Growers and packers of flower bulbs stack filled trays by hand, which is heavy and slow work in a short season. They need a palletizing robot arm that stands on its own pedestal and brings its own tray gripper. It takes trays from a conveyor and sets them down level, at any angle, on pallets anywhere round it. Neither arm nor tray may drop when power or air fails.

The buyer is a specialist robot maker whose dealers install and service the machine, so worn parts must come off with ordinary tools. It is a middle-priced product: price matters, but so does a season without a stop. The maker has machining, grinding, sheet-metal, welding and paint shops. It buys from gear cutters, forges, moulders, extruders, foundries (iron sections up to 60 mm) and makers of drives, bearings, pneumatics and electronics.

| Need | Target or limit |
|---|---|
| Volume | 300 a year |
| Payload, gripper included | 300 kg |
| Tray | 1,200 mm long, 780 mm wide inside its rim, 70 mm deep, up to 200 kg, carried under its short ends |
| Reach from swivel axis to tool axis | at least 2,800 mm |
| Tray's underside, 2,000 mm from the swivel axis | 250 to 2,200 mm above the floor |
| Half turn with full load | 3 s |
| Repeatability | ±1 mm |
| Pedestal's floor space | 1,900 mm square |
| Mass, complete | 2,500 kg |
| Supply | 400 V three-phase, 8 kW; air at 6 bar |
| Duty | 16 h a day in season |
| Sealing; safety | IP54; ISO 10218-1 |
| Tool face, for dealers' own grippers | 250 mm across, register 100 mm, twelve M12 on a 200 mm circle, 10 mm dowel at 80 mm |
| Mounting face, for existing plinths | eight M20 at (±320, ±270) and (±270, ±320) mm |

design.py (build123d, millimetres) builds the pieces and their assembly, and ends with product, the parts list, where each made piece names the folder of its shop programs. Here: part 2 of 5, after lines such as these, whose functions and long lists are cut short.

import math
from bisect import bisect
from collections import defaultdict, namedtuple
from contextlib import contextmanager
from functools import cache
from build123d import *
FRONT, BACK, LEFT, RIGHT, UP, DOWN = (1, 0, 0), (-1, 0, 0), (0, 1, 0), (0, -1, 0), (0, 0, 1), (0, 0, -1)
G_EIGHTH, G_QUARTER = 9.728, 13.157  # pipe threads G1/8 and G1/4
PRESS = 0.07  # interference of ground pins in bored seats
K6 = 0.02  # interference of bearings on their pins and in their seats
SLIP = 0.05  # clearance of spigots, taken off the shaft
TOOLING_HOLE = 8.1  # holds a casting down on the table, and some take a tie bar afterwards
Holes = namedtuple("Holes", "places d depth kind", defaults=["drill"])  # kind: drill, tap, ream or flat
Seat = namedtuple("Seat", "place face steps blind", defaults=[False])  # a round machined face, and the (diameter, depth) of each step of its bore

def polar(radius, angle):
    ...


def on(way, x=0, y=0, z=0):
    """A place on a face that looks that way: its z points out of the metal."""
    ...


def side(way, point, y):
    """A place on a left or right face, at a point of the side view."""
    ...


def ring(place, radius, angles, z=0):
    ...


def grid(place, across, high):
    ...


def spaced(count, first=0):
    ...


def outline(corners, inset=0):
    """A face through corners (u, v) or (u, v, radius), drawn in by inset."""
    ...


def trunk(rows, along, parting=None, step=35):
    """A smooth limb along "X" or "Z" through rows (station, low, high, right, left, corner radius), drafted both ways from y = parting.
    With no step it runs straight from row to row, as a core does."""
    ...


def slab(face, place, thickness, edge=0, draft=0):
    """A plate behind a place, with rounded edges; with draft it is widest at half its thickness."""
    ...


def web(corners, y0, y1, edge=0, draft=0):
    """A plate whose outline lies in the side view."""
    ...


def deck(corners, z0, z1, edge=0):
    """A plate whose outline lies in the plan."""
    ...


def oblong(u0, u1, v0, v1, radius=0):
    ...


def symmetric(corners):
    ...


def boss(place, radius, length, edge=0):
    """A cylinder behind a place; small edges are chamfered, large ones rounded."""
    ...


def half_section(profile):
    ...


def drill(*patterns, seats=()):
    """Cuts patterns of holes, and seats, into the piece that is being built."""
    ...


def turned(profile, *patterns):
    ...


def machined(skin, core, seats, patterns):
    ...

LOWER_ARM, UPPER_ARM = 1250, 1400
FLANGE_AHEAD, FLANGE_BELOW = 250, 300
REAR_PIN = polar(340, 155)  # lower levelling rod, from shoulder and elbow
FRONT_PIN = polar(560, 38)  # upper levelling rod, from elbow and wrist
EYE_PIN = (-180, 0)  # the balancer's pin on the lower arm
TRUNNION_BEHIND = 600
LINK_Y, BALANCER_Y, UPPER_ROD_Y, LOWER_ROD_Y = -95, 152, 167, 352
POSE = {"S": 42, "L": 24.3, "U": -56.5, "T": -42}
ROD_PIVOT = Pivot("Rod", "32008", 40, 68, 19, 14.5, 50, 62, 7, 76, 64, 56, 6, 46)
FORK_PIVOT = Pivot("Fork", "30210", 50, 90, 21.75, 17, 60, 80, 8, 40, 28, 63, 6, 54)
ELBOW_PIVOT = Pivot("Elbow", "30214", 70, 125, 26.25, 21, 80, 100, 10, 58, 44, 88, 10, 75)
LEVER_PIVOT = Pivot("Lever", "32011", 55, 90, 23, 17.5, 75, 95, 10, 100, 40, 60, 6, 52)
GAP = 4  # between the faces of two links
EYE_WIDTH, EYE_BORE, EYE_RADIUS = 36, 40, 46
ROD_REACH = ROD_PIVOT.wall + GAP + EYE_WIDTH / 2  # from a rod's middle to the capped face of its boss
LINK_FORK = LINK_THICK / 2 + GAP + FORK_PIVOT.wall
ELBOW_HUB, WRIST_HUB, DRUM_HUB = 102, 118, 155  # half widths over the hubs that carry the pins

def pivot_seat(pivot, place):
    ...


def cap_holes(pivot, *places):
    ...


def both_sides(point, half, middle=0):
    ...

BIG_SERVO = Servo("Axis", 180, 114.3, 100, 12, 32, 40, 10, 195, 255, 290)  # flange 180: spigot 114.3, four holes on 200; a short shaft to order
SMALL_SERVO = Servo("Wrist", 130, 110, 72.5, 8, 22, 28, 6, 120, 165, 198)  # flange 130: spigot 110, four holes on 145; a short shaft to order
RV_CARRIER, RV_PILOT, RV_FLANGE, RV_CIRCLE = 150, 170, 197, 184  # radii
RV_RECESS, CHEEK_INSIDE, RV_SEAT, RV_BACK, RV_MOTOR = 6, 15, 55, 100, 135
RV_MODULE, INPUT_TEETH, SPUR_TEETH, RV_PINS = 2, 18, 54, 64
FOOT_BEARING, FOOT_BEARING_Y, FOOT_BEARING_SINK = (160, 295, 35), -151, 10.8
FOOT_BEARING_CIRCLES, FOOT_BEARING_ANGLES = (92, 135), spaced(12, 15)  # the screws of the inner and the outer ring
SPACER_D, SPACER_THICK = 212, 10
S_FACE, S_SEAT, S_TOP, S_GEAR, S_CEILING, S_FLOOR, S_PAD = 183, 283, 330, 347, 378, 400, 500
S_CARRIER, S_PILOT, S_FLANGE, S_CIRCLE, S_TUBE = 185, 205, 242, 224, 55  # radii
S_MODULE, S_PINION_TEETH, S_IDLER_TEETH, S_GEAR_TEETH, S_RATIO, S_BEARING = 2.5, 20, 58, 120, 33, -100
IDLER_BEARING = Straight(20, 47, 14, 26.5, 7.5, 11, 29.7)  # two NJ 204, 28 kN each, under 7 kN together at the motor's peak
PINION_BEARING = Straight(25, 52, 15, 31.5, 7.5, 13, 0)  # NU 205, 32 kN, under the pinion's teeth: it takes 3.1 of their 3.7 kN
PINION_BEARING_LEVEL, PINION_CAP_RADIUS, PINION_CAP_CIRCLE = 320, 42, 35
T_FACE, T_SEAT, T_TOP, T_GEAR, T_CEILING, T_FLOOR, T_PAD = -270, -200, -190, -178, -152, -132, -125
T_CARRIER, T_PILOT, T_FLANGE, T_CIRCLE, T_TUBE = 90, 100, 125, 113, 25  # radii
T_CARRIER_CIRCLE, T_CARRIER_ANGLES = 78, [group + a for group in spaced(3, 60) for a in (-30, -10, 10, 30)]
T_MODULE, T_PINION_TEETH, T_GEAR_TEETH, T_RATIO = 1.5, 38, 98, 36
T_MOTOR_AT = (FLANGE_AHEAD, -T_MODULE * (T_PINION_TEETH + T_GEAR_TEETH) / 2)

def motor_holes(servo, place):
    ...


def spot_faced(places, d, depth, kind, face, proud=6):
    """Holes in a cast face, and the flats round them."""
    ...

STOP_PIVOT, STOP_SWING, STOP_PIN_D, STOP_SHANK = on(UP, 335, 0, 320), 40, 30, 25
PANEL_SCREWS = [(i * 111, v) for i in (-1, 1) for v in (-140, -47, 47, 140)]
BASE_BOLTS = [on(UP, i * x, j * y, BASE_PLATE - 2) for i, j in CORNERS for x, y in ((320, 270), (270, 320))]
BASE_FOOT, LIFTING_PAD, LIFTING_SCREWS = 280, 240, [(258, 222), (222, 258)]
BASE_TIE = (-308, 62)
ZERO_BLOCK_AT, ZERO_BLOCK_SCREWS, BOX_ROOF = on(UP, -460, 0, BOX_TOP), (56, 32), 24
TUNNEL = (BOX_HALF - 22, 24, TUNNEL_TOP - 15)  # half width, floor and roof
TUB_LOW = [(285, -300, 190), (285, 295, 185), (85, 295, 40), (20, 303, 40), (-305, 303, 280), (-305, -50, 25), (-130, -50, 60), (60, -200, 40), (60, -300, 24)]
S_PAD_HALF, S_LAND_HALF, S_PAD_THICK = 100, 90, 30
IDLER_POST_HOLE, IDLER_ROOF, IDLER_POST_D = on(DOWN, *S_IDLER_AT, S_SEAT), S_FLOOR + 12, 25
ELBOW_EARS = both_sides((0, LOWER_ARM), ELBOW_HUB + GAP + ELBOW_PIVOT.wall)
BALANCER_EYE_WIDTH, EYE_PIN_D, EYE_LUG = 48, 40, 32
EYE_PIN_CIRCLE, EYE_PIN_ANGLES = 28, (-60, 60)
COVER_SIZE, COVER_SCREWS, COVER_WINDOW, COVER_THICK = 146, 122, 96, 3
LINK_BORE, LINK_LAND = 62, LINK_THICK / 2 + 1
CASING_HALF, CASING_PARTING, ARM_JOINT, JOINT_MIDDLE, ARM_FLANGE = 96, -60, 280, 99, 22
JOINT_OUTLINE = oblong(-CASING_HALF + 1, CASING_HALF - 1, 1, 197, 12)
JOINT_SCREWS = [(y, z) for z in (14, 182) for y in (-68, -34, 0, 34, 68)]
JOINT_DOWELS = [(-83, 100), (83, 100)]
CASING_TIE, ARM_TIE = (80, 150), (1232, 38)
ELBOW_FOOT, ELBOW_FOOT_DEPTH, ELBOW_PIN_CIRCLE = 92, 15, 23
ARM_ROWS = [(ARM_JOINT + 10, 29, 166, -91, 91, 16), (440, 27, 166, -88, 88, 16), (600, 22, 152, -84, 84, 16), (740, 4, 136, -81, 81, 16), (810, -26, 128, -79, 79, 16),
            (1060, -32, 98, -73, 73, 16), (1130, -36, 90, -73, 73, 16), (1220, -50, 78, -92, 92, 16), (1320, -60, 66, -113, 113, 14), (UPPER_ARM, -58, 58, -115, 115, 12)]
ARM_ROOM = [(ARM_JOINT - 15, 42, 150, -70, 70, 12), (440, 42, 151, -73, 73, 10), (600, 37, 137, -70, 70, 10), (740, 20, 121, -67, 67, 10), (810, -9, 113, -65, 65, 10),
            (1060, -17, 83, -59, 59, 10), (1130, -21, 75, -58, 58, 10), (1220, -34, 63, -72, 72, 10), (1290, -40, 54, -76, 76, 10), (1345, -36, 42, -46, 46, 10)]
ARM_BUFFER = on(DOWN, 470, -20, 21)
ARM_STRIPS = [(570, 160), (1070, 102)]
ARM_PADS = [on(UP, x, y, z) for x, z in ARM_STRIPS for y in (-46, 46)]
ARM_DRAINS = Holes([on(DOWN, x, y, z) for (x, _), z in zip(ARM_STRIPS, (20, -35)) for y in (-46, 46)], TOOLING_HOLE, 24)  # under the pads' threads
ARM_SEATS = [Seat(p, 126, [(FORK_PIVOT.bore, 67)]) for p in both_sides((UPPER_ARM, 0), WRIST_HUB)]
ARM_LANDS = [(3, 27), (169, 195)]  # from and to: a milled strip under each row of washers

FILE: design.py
ARM_HOLES = [Holes([on(BACK, ARM_JOINT, *p) for p in JOINT_SCREWS], 11, ARM_FLANGE + 1), Holes([on(BACK, ARM_JOINT, *p) for p in JOINT_DOWELS], 8, 13, "ream"),
             Holes([ARM_BUFFER], 8, 26, "tap"), Holes(ARM_PADS, 8, 26, "tap"), ARM_DRAINS, Holes(both_sides(ARM_TIE, 98) + both_sides((345, 100), 93), TOOLING_HOLE, 28)]


@cache
def upper_arm_skin():
    with BuildPart() as arm:
        add(trunk(ARM_ROWS, "X", 0))
        flange = slab(outline(JOINT_OUTLINE), on(FRONT, x=ARM_JOINT + ARM_FLANGE - 2), ARM_FLANGE - 2)
        lands = [slab(outline(oblong(-82, 82, *land)), on(FRONT, x=ARM_JOINT + ARM_FLANGE), 4) for land in ARM_LANDS]
        hubs = boss(side(LEFT, (UPPER_ARM, 0), WRIST_HUB), 63, 2 * WRIST_HUB, 2)
        strips = [deck(oblong(x - 14, x + 14, -58, 58, 6), z - 14, z, 2) for x, z in ARM_STRIPS]
        add([flange, *lands, hubs, boss(ARM_BUFFER, 32, 14, 2), *strips])
    return arm.part


@cache
def upper_arm_core():
    with BuildPart() as core:
        add(trunk(ARM_ROOM, "X", step=0))
        add(deck(oblong(UPPER_ARM - 85, UPPER_ARM + 110, -52, 52, 35), -80, 85))
    return core.part


def make_upper_arm():
    return machined(upper_arm_skin(), upper_arm_core(), ARM_SEATS, ARM_HOLES)


# ---------------------------------------------------------------- levelling lever

LEVER_BOSSES = [side(LEFT, (0, 0), 280), side(RIGHT, REAR_PIN, LOWER_ROD_Y - ROD_REACH), side(LEFT, FRONT_PIN, UPPER_ROD_Y + ROD_REACH)]
LEVER_WEB = [(REAR_PIN[0], 96, 172, 276, 304, 8), (-240, 68, 182, 270, 298, 8), (-130, 14, 206, 226, 252, 8), (-60, -22, 224, 222, 248, 8), (20, -38, 244, 222, 248, 8),
             (120, 40, 272, 222, 248, 8), (340, 220, 336, 220, 246, 8), (FRONT_PIN[0], 298, 372, 216, 242, 8)]
LEVER_RIB = [(REAR_PIN[0], 136, 186, 264, 318, 10), (-240, 147, 197, 258, 312, 10), (-130, 173, 223, 212, 266, 10), (-60, 191, 241, 208, 262, 10),
             (340, 307, 359, 206, 260, 10), (FRONT_PIN[0], 338, 389, 202, 256, 10)]
LEVER_PIVOTS = [LEVER_PIVOT, ROD_PIVOT, ROD_PIVOT]
LEVER_BACKS = [place * on(DOWN, z=-pivot.wall) for pivot, place in zip(LEVER_PIVOTS, LEVER_BOSSES)]
LEVER_SEAL_DEPTH, LEVER_INNER_SEAT = LEVER_PIVOT.seal_w + 1, 36  # from the hub's back
LEVER_NIPPLE = on(DOWN, 0, 228, -LEVER_PIVOT.radius - 2)
LEVER_SEATS = [Seat(LEVER_BOSSES[0], 2 * LEVER_PIVOT.radius, [(LEVER_PIVOT.od - K6, LEVER_PIVOT.seat), (80, LEVER_PIVOT.wall - LEVER_INNER_SEAT + 0.5)]),
               *[pivot_seat(ROD_PIVOT, place) for place in LEVER_BOSSES[1:]], *[Seat(back, 2 * ROD_PIVOT.radius, []) for back in LEVER_BACKS[1:]],
               Seat(LEVER_BACKS[0], 2 * LEVER_PIVOT.radius, [(LEVER_PIVOT.seal_od, LEVER_SEAL_DEPTH), (LEVER_PIVOT.od - K6, LEVER_INNER_SEAT), (80, LEVER_INNER_SEAT + 1)])]
LEVER_HOLES = [*map(cap_holes, LEVER_PIVOTS, LEVER_BOSSES), Holes([LEVER_NIPPLE], 6, 24, "tap"),
               Holes([side(LEFT, p, 255) for p in ((-70, 120), (80, 100), (230, 222))], TOOLING_HOLE, 40)]


@cache
def levelling_lever_skin():
    with BuildPart() as lever:
        add(trunk(LEVER_WEB, "X", step=30))
        add(trunk(LEVER_RIB, "X", step=30))
        add([*[boss(place, pivot.radius, pivot.wall, 1.5) for pivot, place in zip(LEVER_PIVOTS, LEVER_BOSSES)], boss(LEVER_NIPPLE, 9, 8, 1.5)])
    return lever.part


def make_levelling_lever():
    return machined(levelling_lever_skin(), None, LEVER_SEATS, LEVER_HOLES)


# ---------------------------------------------------------------- wrist housing

WRIST_EARS = both_sides((0, 0), WRIST_HUB + GAP + FORK_PIVOT.wall)
WRIST_BOSS = side(RIGHT, FRONT_PIN, UPPER_ROD_Y - ROD_REACH)
WRIST_FRONT = [(-150, 352, 376, -105, 138, 8), (0, 356, 378, -42, 138, 8), (120, 412, 438, 8, 138, 8), (220, 424, 447, 58, 138, 8), (265, 426, 449, 76, 138, 8), (310, 428, 451, 78, 138, 8)]
T_UNDERSIDE = on(DOWN, FLANGE_AHEAD, 0, T_SEAT)
T_MOTOR_PAD = on(UP, *T_MOTOR_AT, T_PAD)
WRIST_POST, LEAD_POST = on(UP, 137, 30, T_FLOOR), on(UP, 334, 102, T_FLOOR)
WRIST_CHEEK, WRIST_BRACKET_AT, WRIST_BRACKET_SCREWS = (WRIST_HUB + GAP + 1, 143), (322, 122), (44, 64)
WRIST_PLUGS = [on(UP, FLANGE_AHEAD + x, y, T_FLOOR - 1) for x, y in ((68, 10), (-45, 55))]
WRIST_SEATS = [*[pivot_seat(FORK_PIVOT, ear) for ear in WRIST_EARS], pivot_seat(ROD_PIVOT, WRIST_BOSS),
               Seat(T_UNDERSIDE, 2 * T_FLANGE + 2, [(2 * T_PILOT, T_TOP - T_SEAT + 2)]),
               Seat(on(DOWN, FLANGE_AHEAD, 0, T_CEILING - 2), 0, [(2 * T_TUBE + 15, T_FLOOR - T_CEILING + 3)]),
               Seat(T_MOTOR_PAD, 180, [(SMALL_SERVO.spigot, 7)])]
WRIST_HOLES = [cap_holes(FORK_PIVOT, *WRIST_EARS), cap_holes(ROD_PIVOT, WRIST_BOSS), Holes(ring(T_UNDERSIDE, T_CIRCLE, spaced(8, 22.5)), 10, 24, "tap"),
               motor_holes(SMALL_SERVO, T_MOTOR_PAD), *spot_faced(WRIST_PLUGS, G_EIGHTH, 24, "tap", 20), Holes([WRIST_POST, LEAD_POST], 10, 17, "tap"),
               Holes(grid(side(LEFT, WRIST_BRACKET_AT, WRIST_CHEEK[1]), *WRIST_BRACKET_SCREWS), 6.6, 22),
               Holes([side(LEFT, p, 146) for p in ((130, 60), (190, -100), (320, -100))], TOOLING_HOLE, 26),
               Holes([on(UP, x, y, T_FLOOR) for x, y in ((118, -95), (118, 95), (165, 108), (348, -125))], TOOLING_HOLE, 62)]


@cache
def wrist_housing_skin():
    inner = WRIST_CHEEK[0]
    with BuildPart() as wrist:
        add(web([(-38, -46), (100, -192, 30), (378, -192, 12), (380, 5, 80), (442, 115, 80), (455, 330), (402, 365), (338, 262, 100), (72, 62, 60), (0, 58)], *WRIST_CHEEK, 5))
        add(web([(-38, -46), (100, -192, 30), (180, -192), (180, -128), (120, -128, 40), (58, 15), (0, 58)], -inner - 28, -inner, 5))
        add(deck([(92, -148, 10), (170, -148, 20), (185, -172, 15), (374, -172, 60), (374, 136, 10), (92, 136, 10)], T_TOP, T_FLOOR, 5))
        add(web([(5, -88, 5), (101, -188), (118, -168), (22, -74, 5)], -inner - 8, inner + 8))
        add(trunk(WRIST_FRONT, "Z", step=28))
        add(boss(T_UNDERSIDE, T_FLANGE - 2, 20))
        half = SMALL_SERVO.square / 2
        add(slab(outline(oblong(-half, half, -half, half, 10)), T_MOTOR_PAD, 15))
        for ear in WRIST_EARS:
            add(boss(ear, FORK_PIVOT.radius, FORK_PIVOT.wall, 1.5))
        add(boss(WRIST_BOSS, ROD_PIVOT.radius, ROD_PIVOT.wall, 1.5))
    return wrist.part


@cache
def wrist_housing_core():
    """The grease room round centre gear and pinion"""
    with BuildPart() as core:
        add(boss(on(UP, FLANGE_AHEAD, 0, T_CEILING), T_PILOT - 2, 65, 6))
        add(boss(on(UP, FLANGE_AHEAD, 0, T_CEILING + 10), 42, 12), mode=Mode.SUBTRACT)
        add(boss(T_MOTOR_PAD * Pos(0, 0, 15), 34, 76, 3))
    return core.part


def make_wrist_housing():
    return machined(wrist_housing_skin(), wrist_housing_core(), WRIST_SEATS, WRIST_HOLES)


# ---------------------------------------------------------------- balancer drum: x along the rod, from the trunnions

DRUM_RADIUS, DRUM_WALL, DRUM_BACK, DRUM_FRONT, DRUM_MOUTH = 150, 14, -228, 262, 122
DRUM_SCREW_CIRCLE, END_COVER_CIRCLE = 136, 54
DRUM_SEATS = [Seat(p, 84, [(FORK_PIVOT.bore, 38)]) for p in both_sides((0, 0), DRUM_HUB)]
DRUM_ENDS = [Seat(on(FRONT, x=DRUM_FRONT), 2 * DRUM_RADIUS, [(2 * DRUM_MOUTH, 45)]), Seat(on(BACK, x=DRUM_BACK), 136, [(70, 30)])]
DRUM_HOLES = [Holes(ring(DRUM_ENDS[0].place, DRUM_SCREW_CIRCLE, spaced(8, 22.5)), 12, 24, "tap"), Holes(ring(DRUM_ENDS[1].place, END_COVER_CIRCLE, spaced(4, 45)), 6, 13, "tap"),
              Holes([Rot(-42, 0, 0) * on(UP, z=DRUM_RADIUS + 6)], 12, 24, "tap")]


@cache
def balancer_drum_skin():
    with BuildPart() as drum:
        revolve(outline([(DRUM_BACK, 0), (DRUM_BACK, 66), (DRUM_BACK + 3, 68), (DRUM_BACK + 14, DRUM_RADIUS, 26), (DRUM_FRONT, DRUM_RADIUS), (DRUM_FRONT, 0)]), Axis.X)
        add(boss(on(LEFT, y=DRUM_HUB), 41, 2 * DRUM_HUB, 1.5))
        add(slab(outline(oblong(-24, 24, -38, 38, 8)), DRUM_HOLES[2].places[0], 18, 2))  # lifting pad
    return drum.part


@cache
def balancer_drum_core():
    room = DRUM_RADIUS - DRUM_WALL
    with BuildPart() as core:
        revolve(outline([(DRUM_BACK - 20, 0), (DRUM_BACK - 20, 32), (DRUM_BACK + 24, 32), (DRUM_BACK + 30, room, 14), (-70, room, 20), (-45, DRUM_MOUTH - 2, 20), (45, DRUM_MOUTH - 2, 20),
                         (70, room, 20), (DRUM_FRONT - 62, room, 15), (DRUM_FRONT - 38, DRUM_MOUTH - 3), (DRUM_FRONT + 20, DRUM_MOUTH - 3), (DRUM_FRONT + 20, 0)]), Axis.X)
    return core.part


def make_balancer_drum():
    return machined(balancer_drum_skin(), balancer_drum_core(), DRUM_SEATS + DRUM_ENDS, DRUM_HOLES)


# ---------------------------------------------------------------- pins and caps

CLEARANCE = {3: 3.4, 4: 4.5, 5: 5.5, 6: 6.6, 8: 9, 10: 11, 12: 13.5, 16: 17.5, 20: 22}
CAP_THICK, THICK_CAP, ROD_SPIGOT = 7, 12, 5
SHIM = 0.5  # under each cap; picked in steps of 0.05 to set the bearings' preload


def spigot(pivot):
    """How far a cap and its shim reach in to press on the outer ring."""
    return ROD_SPIGOT if pivot in LEVER_PIVOTS else pivot.seat - 2 - pivot.width


def cap_profile(pivot, outside, play=4 * SLIP):
    recess, rim, reach = pivot.od / 2 - 5, pivot.od / 2 - play, spigot(pivot) - SHIM
    return [(0, 0), (recess, 0), (recess, -reach), (rim, -reach, 0.8), (rim, 0), *outside]


def cap_drilling(pivot, thickness, crown=None):
    screws = Holes(ring(on(UP), pivot.circle, spaced(4, 45), thickness), CLEARANCE[pivot.screw], thickness + 1)
    return [screws, Holes([on(UP, z=crown)], 6, crown + 2, "tap")] if crown else [screws]


def plain_cap(pivot, thickness):
    return cap_profile(pivot, [(pivot.radius - 1, 0), (pivot.radius - 1, thickness, 1.5), (0, thickness)]), *cap_drilling(pivot, thickness, thickness)


TRUNNION_CROWN = 20
ROD_CAP = plain_cap(ROD_PIVOT, CAP_THICK)
FORK_CAP = plain_cap(FORK_PIVOT, CAP_THICK)
ELBOW_CAP = plain_cap(ELBOW_PIVOT, THICK_CAP)
LEVER_CAP = plain_cap(LEVER_PIVOT, CAP_THICK)
TRUNNION_CAP = (cap_profile(FORK_PIVOT, [(68, 0), (68, THICK_CAP, 1.5), (47, THICK_CAP), (47, TRUNNION_CROWN, 2), (0, TRUNNION_CROWN)]),
                *cap_drilling(FORK_PIVOT, THICK_CAP, TRUNNION_CROWN))
# The left elbow cap and the lever's spindle are one piece; the rods bend it with 80 MPa at rest
LEVER_OUT = LEVER_BACKS[0].position.Y - ELBOW_EARS[0].position.Y
SPINDLE_JOURNAL, SPINDLE_TRACK, SPINDLE_CIRCLE = (LEVER_PIVOT.bore + K6) / 2, LEVER_PIVOT.seal_d / 2, 14  # radii
SPINDLE_PLAY = 1.5 * SLIP  # taken off the radius of its spigot
SPINDLE_SHOULDER = LEVER_OUT + LEVER_INNER_SEAT - LEVER_PIVOT.width
SPINDLE_END = LEVER_OUT + LEVER_PIVOT.wall - LEVER_PIVOT.seat + LEVER_PIVOT.width - SHIM
SPINDLE_CAP = (cap_profile(ELBOW_PIVOT, [(87, 0), (87, THICK_CAP, 1.5), (SPINDLE_TRACK, THICK_CAP), (SPINDLE_TRACK, SPINDLE_SHOULDER - 1, 1), (33, SPINDLE_SHOULDER - 1),
                                         (33, SPINDLE_SHOULDER), (SPINDLE_JOURNAL, SPINDLE_SHOULDER), (SPINDLE_JOURNAL, SPINDLE_END, 1), (0, SPINDLE_END)], SPINDLE_PLAY),
               *cap_drilling(ELBOW_PIVOT, THICK_CAP), Holes(ring(on(UP), SPINDLE_CIRCLE, spaced(3), SPINDLE_END), 8, 20, "tap"))
SPINDLE_WASHER_THICK = 8
SPINDLE_WASHER = ([(0, 0), (33, 0, 0.5), (33, SPINDLE_WASHER_THICK, 1), (0, SPINDLE_WASHER_THICK)],
                  Holes(ring(on(UP), SPINDLE_CIRCLE, spaced(3), SPINDLE_WASHER_THICK), 9, SPINDLE_WASHER_THICK + 1))

ROD_SHOULDER = -ROD_PIVOT.wall - GAP
ROD_PIN_END = ROD_SHOULDER - EYE_WIDTH + 1
ROD_COLLAR = (ROD_PIVOT.width - ROD_PIVOT.seat, -ROD_SPIGOT - ROD_PIVOT.width)
ROD_JOURNAL, FORK_JOURNAL, ELBOW_JOURNAL = ((pivot.bore + K6) / 2 for pivot in (ROD_PIVOT, FORK_PIVOT, ELBOW_PIVOT))  # radii
ROD_PIN = ([(0, ROD_PIN_END), ((EYE_BORE - SLIP) / 2, ROD_PIN_END, 1), ((EYE_BORE - SLIP) / 2, ROD_SHOULDER + 8), (ROD_JOURNAL, ROD_SHOULDER + 8), (ROD_JOURNAL, ROD_COLLAR[0]), (24, ROD_COLLAR[0]),
            (24, ROD_COLLAR[1]), (ROD_JOURNAL, ROD_COLLAR[1]), (ROD_JOURNAL, -ROD_SPIGOT, 1), (0, -ROD_SPIGOT)], Holes([on(DOWN, z=ROD_PIN_END)], 12, 27, "tap"))
# The seal runs on this sleeve, which is clamped between the eye and the inner bearing
ROD_SLEEVE = ([(EYE_BORE / 2 + 0.1, ROD_SHOULDER), (ROD_PIVOT.seal_d / 2, ROD_SHOULDER, 0.6), (ROD_PIVOT.seal_d / 2, -ROD_PIVOT.seat, 0.6), (EYE_BORE / 2 + 0.1, -ROD_PIVOT.seat)],)
CLAMP_WASHER_THICK = 6
CLAMP_WASHER = ([(6.75, 0), (26, 0), (26, CLAMP_WASHER_THICK, 1.5), (6.75, CLAMP_WASHER_THICK)],)


def stub_pin(pivot, foot, depth, proud=0):
    """A pin whose foot, of that radius, goes so deep into a hub; the seal runs on its collar"""
    hub, collar, journal = -pivot.wall - GAP, 2 - pivot.seat, (pivot.bore + K6) / 2
    return [(0, hub - depth), (foot, hub - depth, 1), (foot, hub + proud), (pivot.seal_d / 2, hub + proud), (pivot.seal_d / 2, collar, 1), (journal, collar),
            (journal, -spigot(pivot), 1), (0, -spigot(pivot))]


FORK_PIN = (stub_pin(FORK_PIVOT, (FORK_PIVOT.bore + PRESS) / 2, 32), Holes([on(UP, z=-spigot(FORK_PIVOT))], 20, 30, "tap"))  # the thread takes a puller
ELBOW_PIN_FOOT = (ELBOW_FOOT + K6) / 2
ELBOW_PIN = (stub_pin(ELBOW_PIVOT, ELBOW_PIN_FOOT, ELBOW_FOOT_DEPTH, 2),
             Holes(ring(on(UP), ELBOW_PIN_CIRCLE, spaced(6), -spigot(ELBOW_PIVOT)), 13.5, ELBOW_PIVOT.wall + GAP + ELBOW_FOOT_DEPTH - spigot(ELBOW_PIVOT) + 1),
             Holes([on(UP, z=-spigot(ELBOW_PIVOT))], 20, 30, "tap"))  # for a draw screw
# A link pin is chilled and slipped in up to its collar; its seat is wider than the seal's track that goes ahead of it
LINK_PIN_HALF, LINK_PIN_BODY = LINK_FORK - spigot(FORK_PIVOT), LINK_FORK + 2 - FORK_PIVOT.seat
LINK_PIN_SEAT, FORK_TRACK = (LINK_BORE + PRESS) / 2, FORK_PIVOT.seal_d / 2
LINK_PIN = ([(0, -LINK_PIN_HALF), (FORK_JOURNAL, -LINK_PIN_HALF, 1), (FORK_JOURNAL, -LINK_PIN_BODY), (FORK_TRACK, -LINK_PIN_BODY, 1), (FORK_TRACK, -LINK_LAND), (LINK_PIN_SEAT, -LINK_LAND, 0.5),
             (LINK_PIN_SEAT, LINK_LAND), (35, LINK_LAND), (35, LINK_LAND + 4, 0.5), (FORK_TRACK, LINK_LAND + 4), (FORK_TRACK, LINK_PIN_BODY, 1), (FORK_JOURNAL, LINK_PIN_BODY),
             (FORK_JOURNAL, LINK_PIN_HALF, 1), (0, LINK_PIN_HALF)], Holes([on(UP, z=LINK_PIN_HALF)], 20, 30, "tap"))  # the thread takes a puller
# The balancer's pin is a sliding fit. Two screws keep it, and draw it when they go into its flange's threads; it is drilled to grease the eye's bush
EYE_PIN_LENGTH, EYE_PIN_SHANK, EYE_PIN_FLANGE = 2 * EYE_LUG + BALANCER_EYE_WIDTH + 4, (EYE_PIN_D - 0.03) / 2, 8
BALANCER_PIN = ([(0, -EYE_PIN_LENGTH), (EYE_PIN_SHANK, -EYE_PIN_LENGTH, 1), (EYE_PIN_SHANK, 0), (34, 0), (34, EYE_PIN_FLANGE, 1), (0, EYE_PIN_FLANGE)],
                Holes([on(UP, z=EYE_PIN_FLANGE)], 8, EYE_PIN_LENGTH / 2 + 12), Holes([on(UP, z=EYE_PIN_FLANGE)], G_EIGHTH, 14, "tap"),
                Holes([on(LEFT, 0, EYE_PIN_D / 2 + 0.2, -EYE_PIN_LENGTH / 2)], 4, EYE_PIN_D / 2),
                Holes(ring(on(UP), EYE_PIN_CIRCLE, EYE_PIN_ANGLES, EYE_PIN_FLANGE), 6.6, EYE_PIN_FLANGE + 1),
                Holes(ring(on(UP), EYE_PIN_CIRCLE, (0, 180), EYE_PIN_FLANGE), 6, EYE_PIN_FLANGE + 2, "tap"))
# The spacer is faced to the span that is measured between the turret's cheeks, so that the three bearings don't strain each other
CRANK_SPACER = ([(72, 0, 0.8), (SPACER_D / 2 - 1.5 * SLIP, 0, 0.8), (SPACER_D / 2 - 1.5 * SLIP, SPACER_THICK, 0.5), ((FOOT_BEARING[0] - SLIP) / 2, SPACER_THICK),
                 ((FOOT_BEARING[0] - SLIP) / 2, SPACER_THICK + 10, 0.8), (72, SPACER_THICK + 10, 0.8)],
                Holes(ring(on(UP), FOOT_BEARING_CIRCLES[0], FOOT_BEARING_ANGLES, SPACER_THICK), 11, SPACER_THICK + 1))
STOP_LEVER_THICK, STOP_PIN_END = 25, S_SEAT + 2 - STOP_PIVOT.position.Z
STOP_PIN = ([(0, STOP_PIN_END), ((STOP_SHANK - SLIP) / 2, STOP_PIN_END, 1), ((STOP_SHANK - SLIP) / 2, 0), (STOP_PIN_D / 2, 0), (STOP_PIN_D / 2, STOP_LEVER_THICK + 0.6),
             (21, STOP_LEVER_THICK + 0.6), (21, STOP_LEVER_THICK + 7, 2), (0, STOP_LEVER_THICK + 7)], Holes([on(DOWN, z=STOP_PIN_END)], 12, 26, "tap"))


def make_rod_cap():
    return turned(*ROD_CAP)


def make_fork_cap():
    return turned(*FORK_CAP)


def make_elbow_cap():
    return turned(*ELBOW_CAP)


def make_trunnion_cap():
    return turned(*TRUNNION_CAP)


def make_spindle_cap():
    return turned(*SPINDLE_CAP)


def make_spindle_washer():
    return turned(*SPINDLE_WASHER)


def make_lever_cap():
    return turned(*LEVER_CAP)


def make_crank_spacer():
    return turned(*CRANK_SPACER)


def make_stop_pin():
    return turned(*STOP_PIN)


def make_rod_pin():
    return turned(*ROD_PIN)


def make_rod_sleeve():
    return turned(*ROD_SLEEVE)


def make_clamp_washer():
    return turned(*CLAMP_WASHER)


def make_fork_pin():
    return turned(*FORK_PIN)


def make_elbow_pin():
    return turned(*ELBOW_PIN)


def make_link_pin():
    return turned(*LINK_PIN)


def make_balancer_pin():
    return turned(*BALANCER_PIN)


# ---------------------------------------------------------------- levelling rods: square tube with an eye welded to each end

ROD_TUBE, ROD_WALL, EYE_NECK, EYE_FOOT, ROD_EYE_THICK = 50, 4, 100, 14, 48
TONGUE_END, TONGUE_HALF = EYE_NECK + 24, ROD_TUBE / 2 - ROD_WALL - 0.2  # a tongue centres and clocks the eye in the tube
ROD_EYE_SIDE = [(TONGUE_END, TONGUE_HALF, 3), (EYE_NECK - 3, TONGUE_HALF, 20), (EYE_NECK - EYE_FOOT, 24, 0), (46, 24, 20), (21, EYE_RADIUS, EYE_RADIUS - 1), (-EYE_RADIUS, EYE_RADIUS, EYE_RADIUS - 1)]
ROD_EYE_OUTLINE = symmetric(ROD_EYE_SIDE)


def square_tube(size, wall, length, start=0, end=0):
    """A hollow section along z, about its middle, with a mitre at each end."""
    with BuildPart() as tube:
        with BuildSketch():
            RectangleRounded(size, size, 2 * wall)
            RectangleRounded(size - 2 * wall, size - 2 * wall, wall, mode=Mode.SUBTRACT)
        extrude(amount=length / 2 + size, both=True)
        split(bisect_by=Plane(Pos(0, 0, -length / 2) * Rot(0, -start, 0)), keep=Keep.TOP)
        split(bisect_by=Plane(Pos(0, 0, length / 2) * Rot(0, -end, 0)), keep=Keep.BOTTOM)
    return tube.part


LOWER_ROD_TUBE = (ROD_TUBE, ROD_WALL, LOWER_ARM - 2 * EYE_NECK)
UPPER_ROD_TUBE = (ROD_TUBE, ROD_WALL, UPPER_ARM - 2 * EYE_NECK)


def make_lower_rod_tube():
    return square_tube(*LOWER_ROD_TUBE)


def make_upper_rod_tube():
    return square_tube(*UPPER_ROD_TUBE)


# Both eyes of a rod are bored after welding, in one set-up: that gives its length to 0.05 and its pins parallel
ROD_EYE_SEATS = [Seat(on(UP, z=EYE_WIDTH / 2), 0, [(EYE_BORE, EYE_WIDTH + 1)]), Seat(on(DOWN, z=-EYE_WIDTH / 2), 0, [(EYE_BORE, 2)])]


def make_rod_eye():
    with BuildPart() as eye:
        extrude(outline(ROD_EYE_OUTLINE), ROD_EYE_THICK / 2, both=True)
        add([web(oblong(*span, k * EYE_WIDTH / 2, k * ROD_EYE_THICK), -50, 50) for span in ((-50, EYE_NECK - EYE_FOOT), (EYE_NECK, TONGUE_END + 1)) for k in (-1, 1)], mode=Mode.SUBTRACT)
        drill(seats=ROD_EYE_SEATS)
    return eye.part


# ---------------------------------------------------------------- inside the balancer

PULL_ROD_D, PULL_ROD_LENGTH, BALANCER_EYE_NECK = 50, 490, 85
HEAD_THICK, HEAD_SPIGOT, HEAD_HUB, PLATE_THICK, PLATE_SEAT = 22, 6, (-32, 34), 20, -26
Spring = namedtuple("Spring", "wire outer coils free")
# Wound in alternate hands, and together 80 N a millimetre: 6 kN with the lower arm upright, 22.5 kN with it level, which balances the empty arm.
OUTER_SPRING, INNER_SPRING, CORE_SPRING = Spring(22, 230, 6.5, 500), Spring(17, 178, 8.5, 510), Spring(13, 136, 10.5, 495)
SPRINGS = {"Outer spring": OUTER_SPRING, "Inner spring": INNER_SPRING, "Core spring": CORE_SPRING}
OUTER_PILOT, INNER_PILOT, CORE_PILOT = (spring.outer / 2 - spring.wire - 1 for spring in SPRINGS.values())  # radii
PILOT_STEP, BUSH_SHOULDER, BUSH_PLAY = 8, -17, 0.15
BALANCER_HEAD = ([(30, BUSH_SHOULDER), (26, BUSH_SHOULDER), (26, HEAD_HUB[0], 0.8), (CORE_PILOT, HEAD_HUB[0], 2), (CORE_PILOT, -HEAD_SPIGOT - 2 * PILOT_STEP),
                  (INNER_PILOT, -HEAD_SPIGOT - 2 * PILOT_STEP, 1), (INNER_PILOT, -HEAD_SPIGOT - PILOT_STEP),
                  (OUTER_PILOT, -HEAD_SPIGOT - PILOT_STEP, 1), (OUTER_PILOT, -HEAD_SPIGOT), (DRUM_MOUTH - SLIP, -HEAD_SPIGOT, 1),
                  (DRUM_MOUTH - SLIP, 0), (DRUM_RADIUS - 2, 0), (DRUM_RADIUS - 2, HEAD_THICK, 3), (45, HEAD_THICK), (45, HEAD_HUB[1], 2), (30, HEAD_HUB[1], 0.8)],
                 Holes(ring(on(UP), DRUM_SCREW_CIRCLE, spaced(8, 22.5), HEAD_THICK), 13.5, HEAD_THICK + 1))
END_COVER_THICK = 6
END_COVER = ([(0, -4), (35 - SLIP, -4, 0.8), (35 - SLIP, 0), (66, 0), (66, END_COVER_THICK, 1), (34, END_COVER_THICK), (34, 18, 3), (0, 18)],
             Holes(ring(on(UP), END_COVER_CIRCLE, spaced(4, 45), END_COVER_THICK), 6.6, END_COVER_THICK + 1))
SPRING_PLATE = ([(16.5, -2 * PLATE_THICK), (116, -2 * PLATE_THICK, 5), (116, PLATE_SEAT, 1), (OUTER_PILOT, PLATE_SEAT), (OUTER_PILOT, PLATE_SEAT + PILOT_STEP, 1),
                 (INNER_PILOT, PLATE_SEAT + PILOT_STEP), (INNER_PILOT, PLATE_SEAT + 2 * PILOT_STEP, 1), (CORE_PILOT, PLATE_SEAT + 2 * PILOT_STEP), (CORE_PILOT, 4, 3),
                 (PULL_ROD_D / 2 + SLIP, 4, 0.8), (PULL_ROD_D / 2 + SLIP, 0), (11, 0), (11, -PLATE_THICK), (16.5, -PLATE_THICK)],)
GUIDE_BUSH = ([(PULL_ROD_D / 2 + BUSH_PLAY, 0, 0.8), (30 + PRESS / 2, 0, 0.8), (30 + PRESS / 2, 42), (PULL_ROD_D / 2 + BUSH_PLAY, 42, 0.8)],)
EYE_BUSH_HALF = BALANCER_EYE_WIDTH / 2
EYE_BUSH = ([(EYE_PIN_D / 2 + BUSH_PLAY, -EYE_BUSH_HALF, 0.8), (25 + PRESS / 2, -EYE_BUSH_HALF, 0.8), (25 + PRESS / 2, EYE_BUSH_HALF, 0.8), (EYE_PIN_D / 2 + BUSH_PLAY, EYE_BUSH_HALF, 0.8)],)
PULL_ROD = ([(0, 0), (PULL_ROD_D / 2, 0), (PULL_ROD_D / 2, PULL_ROD_LENGTH), (0, PULL_ROD_LENGTH)], Holes([on(DOWN), on(UP, z=PULL_ROD_LENGTH)], 20, 42, "tap"))
BALANCER_EYE_OUTLINE = [(BALANCER_EYE_NECK, -27), (BALANCER_EYE_NECK, 27), (40, 27, 20), (18, 42, 41), (-42, 42, 41), (-42, -42, 41), (18, -42, 41), (40, -27, 20)]
BALANCER_EYE_SEAT = Seat(on(UP, z=BALANCER_EYE_WIDTH / 2), 0, [(50, BALANCER_EYE_WIDTH + 1)])
BALANCER_EYE_HOLES = Holes([on(FRONT, x=BALANCER_EYE_NECK)], 20, 38, "tap")


def eye_from_trunnion(lean):
    return TRUNNION_BEHIND + EYE_PIN[0] * math.cos(math.radians(lean)), -EYE_PIN[0] * math.sin(math.radians(lean))


EYE_OUT = math.hypot(*eye_from_trunnion(POSE["L"]))
PULL_ROD_BACK = EYE_OUT - BALANCER_EYE_NECK - PULL_ROD_LENGTH
SPRING_SEATS = {spring: (PULL_ROD_BACK + PLATE_SEAT + k * PILOT_STEP, DRUM_FRONT - HEAD_SPIGOT - k * PILOT_STEP) for k, spring in enumerate(SPRINGS.values())}


def fitted_length(spring):
    back, front = SPRING_SEATS[spring]
    return round(front - back - 0.03, 2)


def make_balancer_head():
    return turned(*BALANCER_HEAD)


def make_end_cover():
    return turned(*END_COVER)


def make_spring_plate():
    return turned(*SPRING_PLATE)


def make_guide_bush():
    return turned(*GUIDE_BUSH)


def make_eye_bush():
    return turned(*EYE_BUSH)


def make_pull_rod():
    return turned(*PULL_ROD)


def make_balancer_eye():
    with BuildPart() as eye:
        extrude(outline(BALANCER_EYE_OUTLINE), BALANCER_EYE_WIDTH / 2, both=True)
        drill(BALANCER_EYE_HOLES, seats=[BALANCER_EYE_SEAT])
    return eye.part


def sleeve(inner, outer, z0, z1):
    return turned([(inner, z0), (outer, z0), (outer, z1), (inner, z1)])


def make_outer_spring():
    return sleeve(OUTER_SPRING.outer / 2 - OUTER_SPRING.wire, OUTER_SPRING.outer / 2, 0, fitted_length(OUTER_SPRING))


def make_inner_spring():
    return sleeve(INNER_SPRING.outer / 2 - INNER_SPRING.wire, INNER_SPRING.outer / 2, 0, fitted_length(INNER_SPRING))


def make_core_spring():
    return sleeve(CORE_SPRING.outer / 2 - CORE_SPRING.wire, CORE_SPRING.outer / 2, 0, fitted_length(CORE_SPRING))


# ---------------------------------------------------------------- gears and drive parts

BACKLASH, PINION_TOP, RELIEF = 0.12, -5.5, 4
Teeth = namedtuple("Teeth", "module count z0 z1")


def tip_radius(teeth):
    return teeth.module * (teeth.count / 2 + 1)


def tooth_gaps(teeth):
    """The gaps of a spur gear, 20 degrees, with a tooth on +x."""
    pitch = teeth.module * teeth.count / 2
    base, root, tip = pitch * math.cos(math.radians(20)), pitch - 1.25 * teeth.module, tip_radius(teeth) + 0.6

    def half_gap(r):
        pressure = math.acos(min(base / r, 1))
        return math.degrees(math.pi / 2 / teeth.count + BACKLASH / 2 / pitch - math.tan(math.radians(20)) + math.radians(20) + math.tan(pressure) - pressure)

    start = max(base, root)
    flanks = [[Vector(polar(r, hand * half_gap(r))) for r in (start, (start + tip) / 2, tip)] for hand in (-1, 1)]
    feet = [Vector(polar(root, hand * half_gap(root))) for hand in (-1, 1)]
    edges = [Edge.make_three_point_arc(*flank) for flank in flanks] + [Edge.make_line(*feet), Edge.make_line(flanks[0][2], flanks[1][2])]
    edges += [Edge.make_line(foot, flank[0]) for foot, flank in zip(feet, flanks) if base > root]
    gap = Solid.extrude(Face(Wire(edges)), (0, 0, teeth.z1 - teeth.z0))
    return [gap.moved(Pos(0, 0, teeth.z0) * Rot(0, 0, a)) for a in spaced(teeth.count, 180 / teeth.count)]


def gear(teeth, profile, *patterns, servo=None):
    with BuildPart() as wheel:
        revolve(half_section(profile), Axis.Z)
        add(tooth_gaps(teeth), mode=Mode.SUBTRACT)
        if servo:  # keyway, DIN 6885
            add(deck(oblong(0, keyway_top(servo), -servo.key / 2, servo.key / 2), RELIEF - servo.shaft_length, 0), mode=Mode.SUBTRACT)
        drill(*patterns)
    return wheel.part


def keyway_top(servo):
    return servo.shaft / 2 + {6: 2.8, 10: 3.3}[servo.key]


def keyway_relief(servo):
    """The groove that the slotting tool runs out into: radius, from, to."""
    return math.ceil(keyway_top(servo) + 0.5), -servo.shaft_length, RELIEF - servo.shaft_length


def pinion_profile(servo, teeth, hole, hub, journal=()):
    """Along the motor's axis, from its flange; the shaft's end bears on the floor of the bore."""
    tip, bore, (relief, floor, run_out) = tip_radius(teeth), servo.shaft / 2, keyway_relief(servo)
    outside = [*journal, (tip, teeth.z0, 0.8), (tip, teeth.z1), *hub, (hub[-1][0], PINION_TOP, 1)]
    return [(hole / 2, outside[0][1]), *outside, (bore, PINION_TOP, 0.8), (bore, run_out), (relief, run_out), (relief, floor), (hole / 2, floor)]


def centre_gear(teeth, bore, recess, web_top, circle, screw):
    tip = tip_radius(teeth)
    return ([(bore, teeth.z0, 0.8), (tip, teeth.z0, 0.8), (tip, teeth.z1, 0.8), (recess, teeth.z1), (recess, web_top), (bore, web_top)],
            Holes(ring(on(UP), circle, spaced(6), web_top), CLEARANCE[screw], web_top - teeth.z0 + 1))

INPUT_GEARING, SPUR_GEARING = Teeth(RV_MODULE, INPUT_TEETH, -79, -62), Teeth(RV_MODULE, SPUR_TEETH, 57, 72)
S_PINION_GEARING, S_IDLER_GEARING, S_GEARING = Teeth(S_MODULE, S_PINION_TEETH, -155, -129), Teeth(S_MODULE, S_IDLER_TEETH, 0, 24), Teeth(S_MODULE, S_GEAR_TEETH, 0, 22)
T_PINION_GEARING, T_GEARING = Teeth(T_MODULE, T_PINION_TEETH, -53, -38), Teeth(T_MODULE, T_GEAR_TEETH, 0, 14)
INPUT_NECK = (15, INPUT_GEARING.z1, -45.5)  # radius, from, to: room for the hob to run out
INPUT_PINION = (pinion_profile(BIG_SERVO, INPUT_GEARING, CLEARANCE[10], [INPUT_NECK[:2], INPUT_NECK[::2], (26, INPUT_NECK[2])]),)
SWIVEL_NECK = (21, S_PINION_GEARING.z1, -110)
PINION_JOURNAL, PINION_END, PINION_WASHER = (PINION_BEARING.bore + K6) / 2, PINION_BEARING_LEVEL - S_PAD, 2.5
SWIVEL_PINION = (pinion_profile(BIG_SERVO, S_PINION_GEARING, 12, [SWIVEL_NECK[:2], SWIVEL_NECK[::2], (26, SWIVEL_NECK[2])],
                                [(PINION_JOURNAL, PINION_END + 0.2, 0.8), *[(r, PINION_END + PINION_BEARING.width) for r in (PINION_JOURNAL, 15.5)], (15.5, S_PINION_GEARING.z0)]),)
PINION_CAP_REACH, PINION_CAP_SPIGOT = S_SEAT - PINION_BEARING_LEVEL, PINION_BEARING.od / 2 - 2 * SLIP
PINION_CAP = ([(0, PINION_CAP_REACH + 16), (21.5, PINION_CAP_REACH + 16), (21.5, PINION_CAP_REACH), (PINION_CAP_SPIGOT, PINION_CAP_REACH, 0.8), (PINION_CAP_SPIGOT, 0), (PINION_CAP_RADIUS, 0),
               (PINION_CAP_RADIUS, CAP_THICK, 1), (0, CAP_THICK)], Holes(ring(on(UP), PINION_CAP_CIRCLE, spaced(4, 45), CAP_THICK), 6.6, CAP_THICK + 1))
FLANGE_PINION = (pinion_profile(SMALL_SERVO, T_PINION_GEARING, CLEARANCE[6], [(20, T_PINION_GEARING.z1)]),)
S_SUN, T_SUN = (70, 83, 95), (32, 40, 47)  # radii of spigot, screw circle and flange on the reducers' input sleeves
S_WEB, T_WEB = 12, 9
SWIVEL_GEAR = centre_gear(S_GEARING, S_SUN[0], 128, S_WEB, S_SUN[1], 8)
FLANGE_GEAR = centre_gear(T_GEARING, T_SUN[0], 60, T_WEB, T_SUN[1], 5)
# The idler holds its outer rings between a lip and a circlip; a screw clamps the inner rings between the post's shoulder and a sleeve
IDLER_LEVEL, IDLER_BORE, IDLER_JOURNAL, IDLER_SHANK = S_GEAR - 1, (IDLER_BEARING.od - K6) / 2, (IDLER_BEARING.bore - 0.01) / 2, (IDLER_POST_D + 0.04) / 2
IDLER_LOW, IDLER_HIGH = (S_IDLER_GEARING.z1 / 2 + k * IDLER_BEARING.width for k in (-1, 1))
CIRCLIP_THICK, CIRCLIP_GROOVE = 1.75, (49.5 / 2, IDLER_LOW - 1.85, IDLER_LOW)  # DIN 472
IDLER_GEAR = ([(IDLER_BORE, IDLER_LOW - 6, 0.5), (33, IDLER_LOW - 6, 0.5), (33, 0), (tip_radius(S_IDLER_GEARING), 0, 0.8), (tip_radius(S_IDLER_GEARING), S_IDLER_GEARING.z1, 0.8),
               (33, S_IDLER_GEARING.z1), (33, IDLER_HIGH + 2.5, 0.5), (20.5, IDLER_HIGH + 2.5), (20.5, IDLER_HIGH), (IDLER_BORE, IDLER_HIGH), (IDLER_BORE, IDLER_LOW),
               CIRCLIP_GROOVE[::2], CIRCLIP_GROOVE[:2], (IDLER_BORE, CIRCLIP_GROOVE[1])],)
IDLER_POST_TOP, IDLER_SLEEVE_TOP = IDLER_HIGH + 20, IDLER_ROOF - IDLER_LEVEL
IDLER_POST = ([(0, S_SEAT - IDLER_LEVEL), (IDLER_SHANK, S_SEAT - IDLER_LEVEL, 0.5), (IDLER_SHANK, IDLER_LOW, 0.5), (IDLER_JOURNAL, IDLER_LOW), (IDLER_JOURNAL, IDLER_POST_TOP, 1), (0, IDLER_POST_TOP)],
              Holes([on(UP, z=IDLER_POST_TOP)], 8, 18, "tap"))
IDLER_SLEEVE = ([(IDLER_BEARING.bore / 2, IDLER_HIGH, 0.5), ((IDLER_POST_D - K6) / 2, IDLER_HIGH, 0.5), ((IDLER_POST_D - K6) / 2, IDLER_SLEEVE_TOP, 0.5), (4.5, IDLER_SLEEVE_TOP),
                 (4.5, IDLER_POST_TOP + 2), (IDLER_BEARING.bore / 2, IDLER_POST_TOP + 2)],)
ADAPTER_TOP, ADAPTER_CIRCLE = RV_BACK + 10, 160
ADAPTER_BOSS, ADAPTER_FLAT = 116, 92  # the flat lets the lower rod by while the arm runs into its buffer
ADAPTER_PLUGS, ADAPTER_POST = ring(on(UP), 135, (90, 245), ADAPTER_TOP), on(UP, 0, -140, ADAPTER_TOP)
MOTOR_ADAPTER = ([(BIG_SERVO.spigot / 2, RV_BACK - 6), (RV_CARRIER, RV_BACK - 6, 0.8), (RV_CARRIER, RV_BACK), (RV_PILOT, RV_BACK), (RV_PILOT, ADAPTER_TOP, 1), (ADAPTER_BOSS, ADAPTER_TOP),
                  (ADAPTER_BOSS, RV_MOTOR, 1.5), (BIG_SERVO.spigot / 2, RV_MOTOR, 0.8)],
                 Holes(ring(on(UP), ADAPTER_CIRCLE, spaced(8, 22.5), ADAPTER_TOP), 9, 11), motor_holes(BIG_SERVO, on(UP, z=RV_MOTOR)),
                 Holes([ADAPTER_POST], 10, 20, "tap"), Holes(ADAPTER_PLUGS, G_EIGHTH, 20, "tap"))
S_TUBE_SEAT, S_TUBE_TOP, T_TUBE_TOP = S_TUBE + 1, S_FLOOR + 4 - S_FACE, T_FLOOR + 3 - T_FACE
SWIVEL_TUBE = ([(S_TUBE - 5, -5, 2.5), (62, -5, 0.5), (62, 0), (S_TUBE_SEAT + PRESS / 2, 0), (S_TUBE_SEAT + PRESS / 2, 60, 0.5), (S_TUBE, 60), (S_TUBE, S_TUBE_TOP, 1), (S_TUBE - 5, S_TUBE_TOP, 2.5)],)
T_TUBE_CIRCLE, T_TUBE_FLANGE = 41, 6
FLANGE_TUBE = ([(T_TUBE - 4, -T_TUBE_FLANGE, 1.5), (48, -T_TUBE_FLANGE, 0.5), (48, 0), (T_TUBE, 0), (T_TUBE, T_TUBE_TOP, 1), (T_TUBE - 4, T_TUBE_TOP, 1.5)],
               Holes(ring(on(UP), T_TUBE_CIRCLE, spaced(6)), 5.5, T_TUBE_FLANGE + 1))
TOOL_CIRCLE, TOOL_FLANGE_THICK, TOOL_COUNTERBORE = 100, FLANGE_BELOW + T_FACE, 11
TOOL_FLANGE_SCREWS = [p * Rot(180, 0, 0) for p in ring(on(UP), T_CARRIER_CIRCLE, T_CARRIER_ANGLES)]
TOOL_DOWEL = on(DOWN, 80)
TOOL_FLANGE = ([(50, 0, 0.8), (125, 0, 1), (125, TOOL_FLANGE_THICK + 4, 1), (T_CARRIER, TOOL_FLANGE_THICK + 4, 0.8), (T_CARRIER, TOOL_FLANGE_THICK), (50, TOOL_FLANGE_THICK)],
               Holes(ring(on(DOWN), TOOL_CIRCLE, spaced(12)), 12, 18, "tap"), Holes(TOOL_FLANGE_SCREWS, 11, TOOL_FLANGE_THICK + 1),
               Holes([TOOL_DOWEL], 10, 10, "ream"), Holes(ring(on(DOWN), 60, spaced(3)), TOOLING_HOLE, TOOL_FLANGE_THICK + 1), Holes(TOOL_FLANGE_SCREWS, 20, TOOL_COUNTERBORE, "flat"))


def make_input_pinion():
    return gear(INPUT_GEARING, *INPUT_PINION, servo=BIG_SERVO)


def make_swivel_pinion():
    return gear(S_PINION_GEARING, *SWIVEL_PINION, servo=BIG_SERVO)


def make_flange_pinion():
    return gear(T_PINION_GEARING, *FLANGE_PINION, servo=SMALL_SERVO)


def make_swivel_gear():
    return gear(S_GEARING, *SWIVEL_GEAR)


def make_flange_gear():
    return gear(T_GEARING, *FLANGE_GEAR)


def make_idler_gear():
    return gear(S_IDLER_GEARING, *IDLER_GEAR)


def make_idler_post():
    return turned(*IDLER_POST)


def make_idler_sleeve():
    return turned(*IDLER_SLEEVE)


def make_pinion_cap():
    return turned(*PINION_CAP)


def make_motor_adapter():
    with BuildPart() as adapter:
        add(turned(*MOTOR_ADAPTER))
        add(deck(oblong(-ADAPTER_BOSS, ADAPTER_BOSS, ADAPTER_FLAT, ADAPTER_BOSS + 1), ADAPTER_TOP, RV_MOTOR), mode=Mode.SUBTRACT)
    return adapter.part


def make_swivel_tube():
    return turned(*SWIVEL_TUBE)


def make_flange_tube():
    return turned(*FLANGE_TUBE)


def make_tool_flange():
    return turned(*TOOL_FLANGE)


# ---------------------------------------------------------------- plates and covers

Plate = namedtuple("Plate", "thickness corners holes windows drilled", defaults=[(), (), ()])  # holes: (x, y, diameter); corners: an outline, or a radius


def plate(sheet):
    with BuildPart() as piece:
        with BuildSketch() as blank:
            add(outline(sheet.corners)) if isinstance(sheet.corners, list) else Circle(sheet.corners)
            for x, y, d in sheet.holes:
                with Locations((x, y)):
                    Circle(d / 2, mode=Mode.SUBTRACT)
            for window in sheet.windows:
                add(outline(window), mode=Mode.SUBTRACT)
        extrude(blank.sketch, sheet.thickness)
        drill(*sheet.drilled)
    return piece.part


def centred(across, high, radius=0, at=(0, 0)):
    return oblong(at[0] - across / 2, at[0] + across / 2, at[1] - high / 2, at[1] + high / 2, radius)


def four(across, high, at=(0, 0)):
    return [corner[:2] for corner in centred(across, high, at=at)]


ARM_COVER = Plate(COVER_THICK, centred(COVER_SIZE, COVER_SIZE, 14), [(*p, 6.6) for p in four(COVER_SCREWS, COVER_SCREWS)])
PANEL_THICK, GASKET_THICK, GASKET_SQUEEZED = 4, 2, 1.6
HOODS_AT = {"power 1": (8, -55), "power 2": (72, -75), "encoders": (-68, -20)}
HOOD_SCREWS = (32, 83)  # heavy-duty bulkhead housing, size 10B
EARTH_WASHER = 0.7
SIGNAL_SOCKET_AT, AIR_PORT_AT, SPARE_PORT_AT, EARTH_AT = (80, 24), (-30, 64), (62, 80), (-60, -112)
BOARD_AT, BOARD_SIZE, BOARD_THICK, BOARD_SCREWS, BOARD_STANDOFF = (45, 95), (96, 56), 1.6, (86, 46), 10
CELL_HOLDER_PEGS = [(22.25, -24, 2.6), (-24.25, -12, 2.6)]
CONNECTOR_PANEL = Plate(PANEL_THICK, centred(250, 304, 5), [*[(*p, 6.6) for p in PANEL_SCREWS], (*SIGNAL_SOCKET_AT, 20.4), (*AIR_PORT_AT, 16.4)],
                        [centred(35, 66, 2, at) for at in HOODS_AT.values()],
                        [Holes([on(UP, *p, PANEL_THICK) for at in HOODS_AT.values() for p in four(*HOOD_SCREWS, at)], 4, 6, "tap"),
                         Holes([on(UP, *p, PANEL_THICK) for p in four(*BOARD_SCREWS, BOARD_AT)], 3, 6, "tap"), Holes([on(UP, *EARTH_AT, PANEL_THICK)], 6, 7, "tap"),
                         Holes([on(UP, *SPARE_PORT_AT, PANEL_THICK)], G_EIGHTH, 7, "tap")])
PANEL_GASKET = Plate(GASKET_THICK, centred(238, 304, 3), [(*p, 6.6) for p in PANEL_SCREWS], [centred(202, 278, 6)])
# A block of closed-cell foam shuts the connector box off from the open room under the reducer; it is slit to go round the harness
TUNNEL_SEAL_AT, HARNESS_RADIUS = on(FRONT, -260, 0, 0), 18.5
SADDLE_HALF, SADDLE_REACH = 7, 32
TUNNEL_SEAL = Plate(20, oblong(-TUNNEL[0], TUNNEL[0], *TUNNEL[1:], 8), [(0, BASE_TIE[1] + SADDLE_HALF + HARNESS_RADIUS, 2 * HARNESS_RADIUS)])
LIFTING_THICK = 30


def lifting_plate(way, fork, wing):
    """The left plate at the front (1) or the back (-1), with a hole over each of the base's bolts."""
    corner = [(165, 225, 20), (250, 140, 20), (335, 160, 20), (345, 225, 10), (375, 240, 10), (375, 320, 20)]
    holes = [*[(p.position.X, p.position.Y, 40) for p in BASE_BOLTS[:2]], *[(fork + x, 392, 48) for x in (-52, 52)]]
    return Plate(LIFTING_THICK, [(way * x, y, r) for x, y, r in corner + wing], [(way * x, y, d) for x, y, d in holes],
                 drilled=[Holes([on(UP, way * x, y, LIFTING_THICK) for x, y in LIFTING_SCREWS], 17.5, LIFTING_THICK + 1)])


LIFTING_PLATE = lifting_plate(-1, 258, [(350, 350, 8), (350, 436, 12), (165, 436, 12)])
FRONT_LIFTING_PLATE = lifting_plate(1, 135, [(332, 362, 20), (227, 362, 10), (227, 436, 12), (43, 436, 12), (43, 345, 12), (165, 300, 30)])
# Swung either way, a heel of the stop lever lies flat on the turret's wall
STOP_WALL = TUB_LOW[0][0] - STOP_PIVOT.position.X
STOP_HEEL = [(*tuple(Vector(STOP_WALL + x, y).rotate(Axis.Z, -STOP_SWING))[:2], 6) for x, y in ((28, 72), (0, 72), (0, 40))]
STOP_LEVER = Plate(STOP_LEVER_THICK, symmetric([(110, 13, 10), (38, 26, 10), *STOP_HEEL, (-34, 20, 20)]), [(0, 0, STOP_PIN_D + 0.4)])


def make_arm_cover():
    return plate(ARM_COVER)


def make_connector_panel():
    return plate(CONNECTOR_PANEL)


def make_panel_gasket():
    return plate(PANEL_GASKET)


def make_lifting_plate():
    return plate(LIFTING_PLATE)


def make_front_lifting_plate():
    return plate(FRONT_LIFTING_PLATE)


def make_tunnel_seal():
    return plate(TUNNEL_SEAL)


def make_stop_lever():
    return plate(STOP_LEVER)


# The transport lock is kept on a lifting plate: a web with a slanted foot welded across its end
LOCK_THICK, LOCK_SLANT, LOCK_TOE, LOCK_FOOT_LENGTH = 8, 52, 222, 140
LOCK_WEB = Plate(LOCK_THICK, [(0, 0), (56, 0), (56, 42), (LOCK_TOE - 12 - polar(86, LOCK_SLANT)[0], polar(86, LOCK_SLANT)[1]), (LOCK_TOE - 12, 0), (LOCK_TOE, 0),
                              (LOCK_TOE - polar(132, LOCK_SLANT)[0], polar(132, LOCK_SLANT)[1]), (0, 68)])
LOCK_FOOT = Plate(LOCK_THICK, oblong(0, LOCK_FOOT_LENGTH, -40, 40, 4), [(x, y, 14) for x in (85, 118) for y in (-24, 24)])
ZERO_BLOCK, ZERO_BLOCK_SINK = (30, 60, 90), 12.5  # the swivel's stop lever meets its sides
ZERO_BLOCK_TOP = on(FRONT, x=ZERO_BLOCK[0] / 2)
ZERO_BLOCK_HOLES = Holes(grid(ZERO_BLOCK_TOP, *ZERO_BLOCK_SCREWS[::-1]), 13.5, ZERO_BLOCK[0] + 1)
ZERO_BLOCK_COUNTERBORES = Holes(ZERO_BLOCK_HOLES.places, 20, ZERO_BLOCK_SINK, "flat")


def make_lock_web():
    return plate(LOCK_WEB)


def make_lock_foot():
    return plate(LOCK_FOOT)


def make_zero_block():
    with BuildPart() as block:
        Box(*ZERO_BLOCK)
        drill(ZERO_BLOCK_HOLES, ZERO_BLOCK_COUNTERBORES)
    return block.part


Angle = namedtuple("Angle", "thickness radius width foot height foot_holes leg_holes tapped", defaults=[(), ()])  # holes: (from the corner, across, diameter)


def angle_bracket(a):
    t, r = a.thickness, a.radius
    with BuildPart() as bracket:
        add(web([(0, 0, r + t), (a.foot, 0), (a.foot, t), (t, t, r), (t, a.height), (0, a.height)], -a.width / 2, a.width / 2))
        drill(*a.tapped, *[Holes([on(UP, x, y, t)], d, t, "flat") for x, y, d in a.foot_holes], *[Holes([on(BACK, 0, y, z)], d, t, "flat") for z, y, d in a.leg_holes])
    return bracket.part


WRIST_BRACKET_REACH = 50
WRIST_BRACKET = Angle(4, 5, 96, 84, 166, [(*p, 6.6) for p in four(*WRIST_BRACKET_SCREWS, (WRIST_BRACKET_REACH, 0))],
                      [(125, 0, 21), *[(*p, 6.6) for p in four(56, 70, (125, 0))]])


def make_wrist_bracket():
    return angle_bracket(WRIST_BRACKET)


def make_battery_board():
    return plate(Plate(BOARD_THICK, centred(*BOARD_SIZE), [*[(*p, 3.2) for p in four(*BOARD_SCREWS)], *CELL_HOLDER_PEGS]))


# The shroud leads the fan's air round the swivel motor: x across, y up from the motor's pad, z outward
SHROUD_THICK, SHROUD_RADIUS, SHROUD_HALF, SHROUD_DEPTH, SHROUD_LOW, SHROUD_HIGH = 2, 3, S_PAD_HALF + 4, 150, -28, 345
FAN_AT, FAN_SIZE, FAN_THICK, FAN_SCREWS = (0, 85), 150, 55, 125
SHROUD_HOLES = [(*FAN_AT, 138), (-45, -15, 6.6), (45, -15, 6.6), *[(*p, 4.5) for p in four(FAN_SCREWS, FAN_SCREWS, FAN_AT)]]
SHROUD_WINDOW = oblong(-32, 32, 190, 300, 8)


def make_motor_shroud():
    t, r, w = SHROUD_THICK, SHROUD_RADIUS, SHROUD_HALF
    with BuildPart() as shroud:
        add(web([(-w, -SHROUD_DEPTH), (-w, t, r + t), (w, t, r + t), (w, -SHROUD_DEPTH), (w - t, -SHROUD_DEPTH), (w - t, 0, r), (t - w, 0, r), (t - w, -SHROUD_DEPTH)], SHROUD_LOW, SHROUD_HIGH))
        add(deck(SHROUD_WINDOW, -1, t + 1), mode=Mode.SUBTRACT)
        drill(*[Holes([on(UP, x, y, t)], d, t, "flat") for x, y, d in SHROUD_HOLES])
    return shroud.part


# ---------------------------------------------------------------- pedestal

TOP_THICK, FOOT_THICK, LEG, RAIL, LEG_TOP, LEG_SPLAY, TIE_LEVEL = 25, 15, 120, 60, 402, 28, -600
TOP_SKIM = 2  # four lands for the base's pads are milled this deep after welding
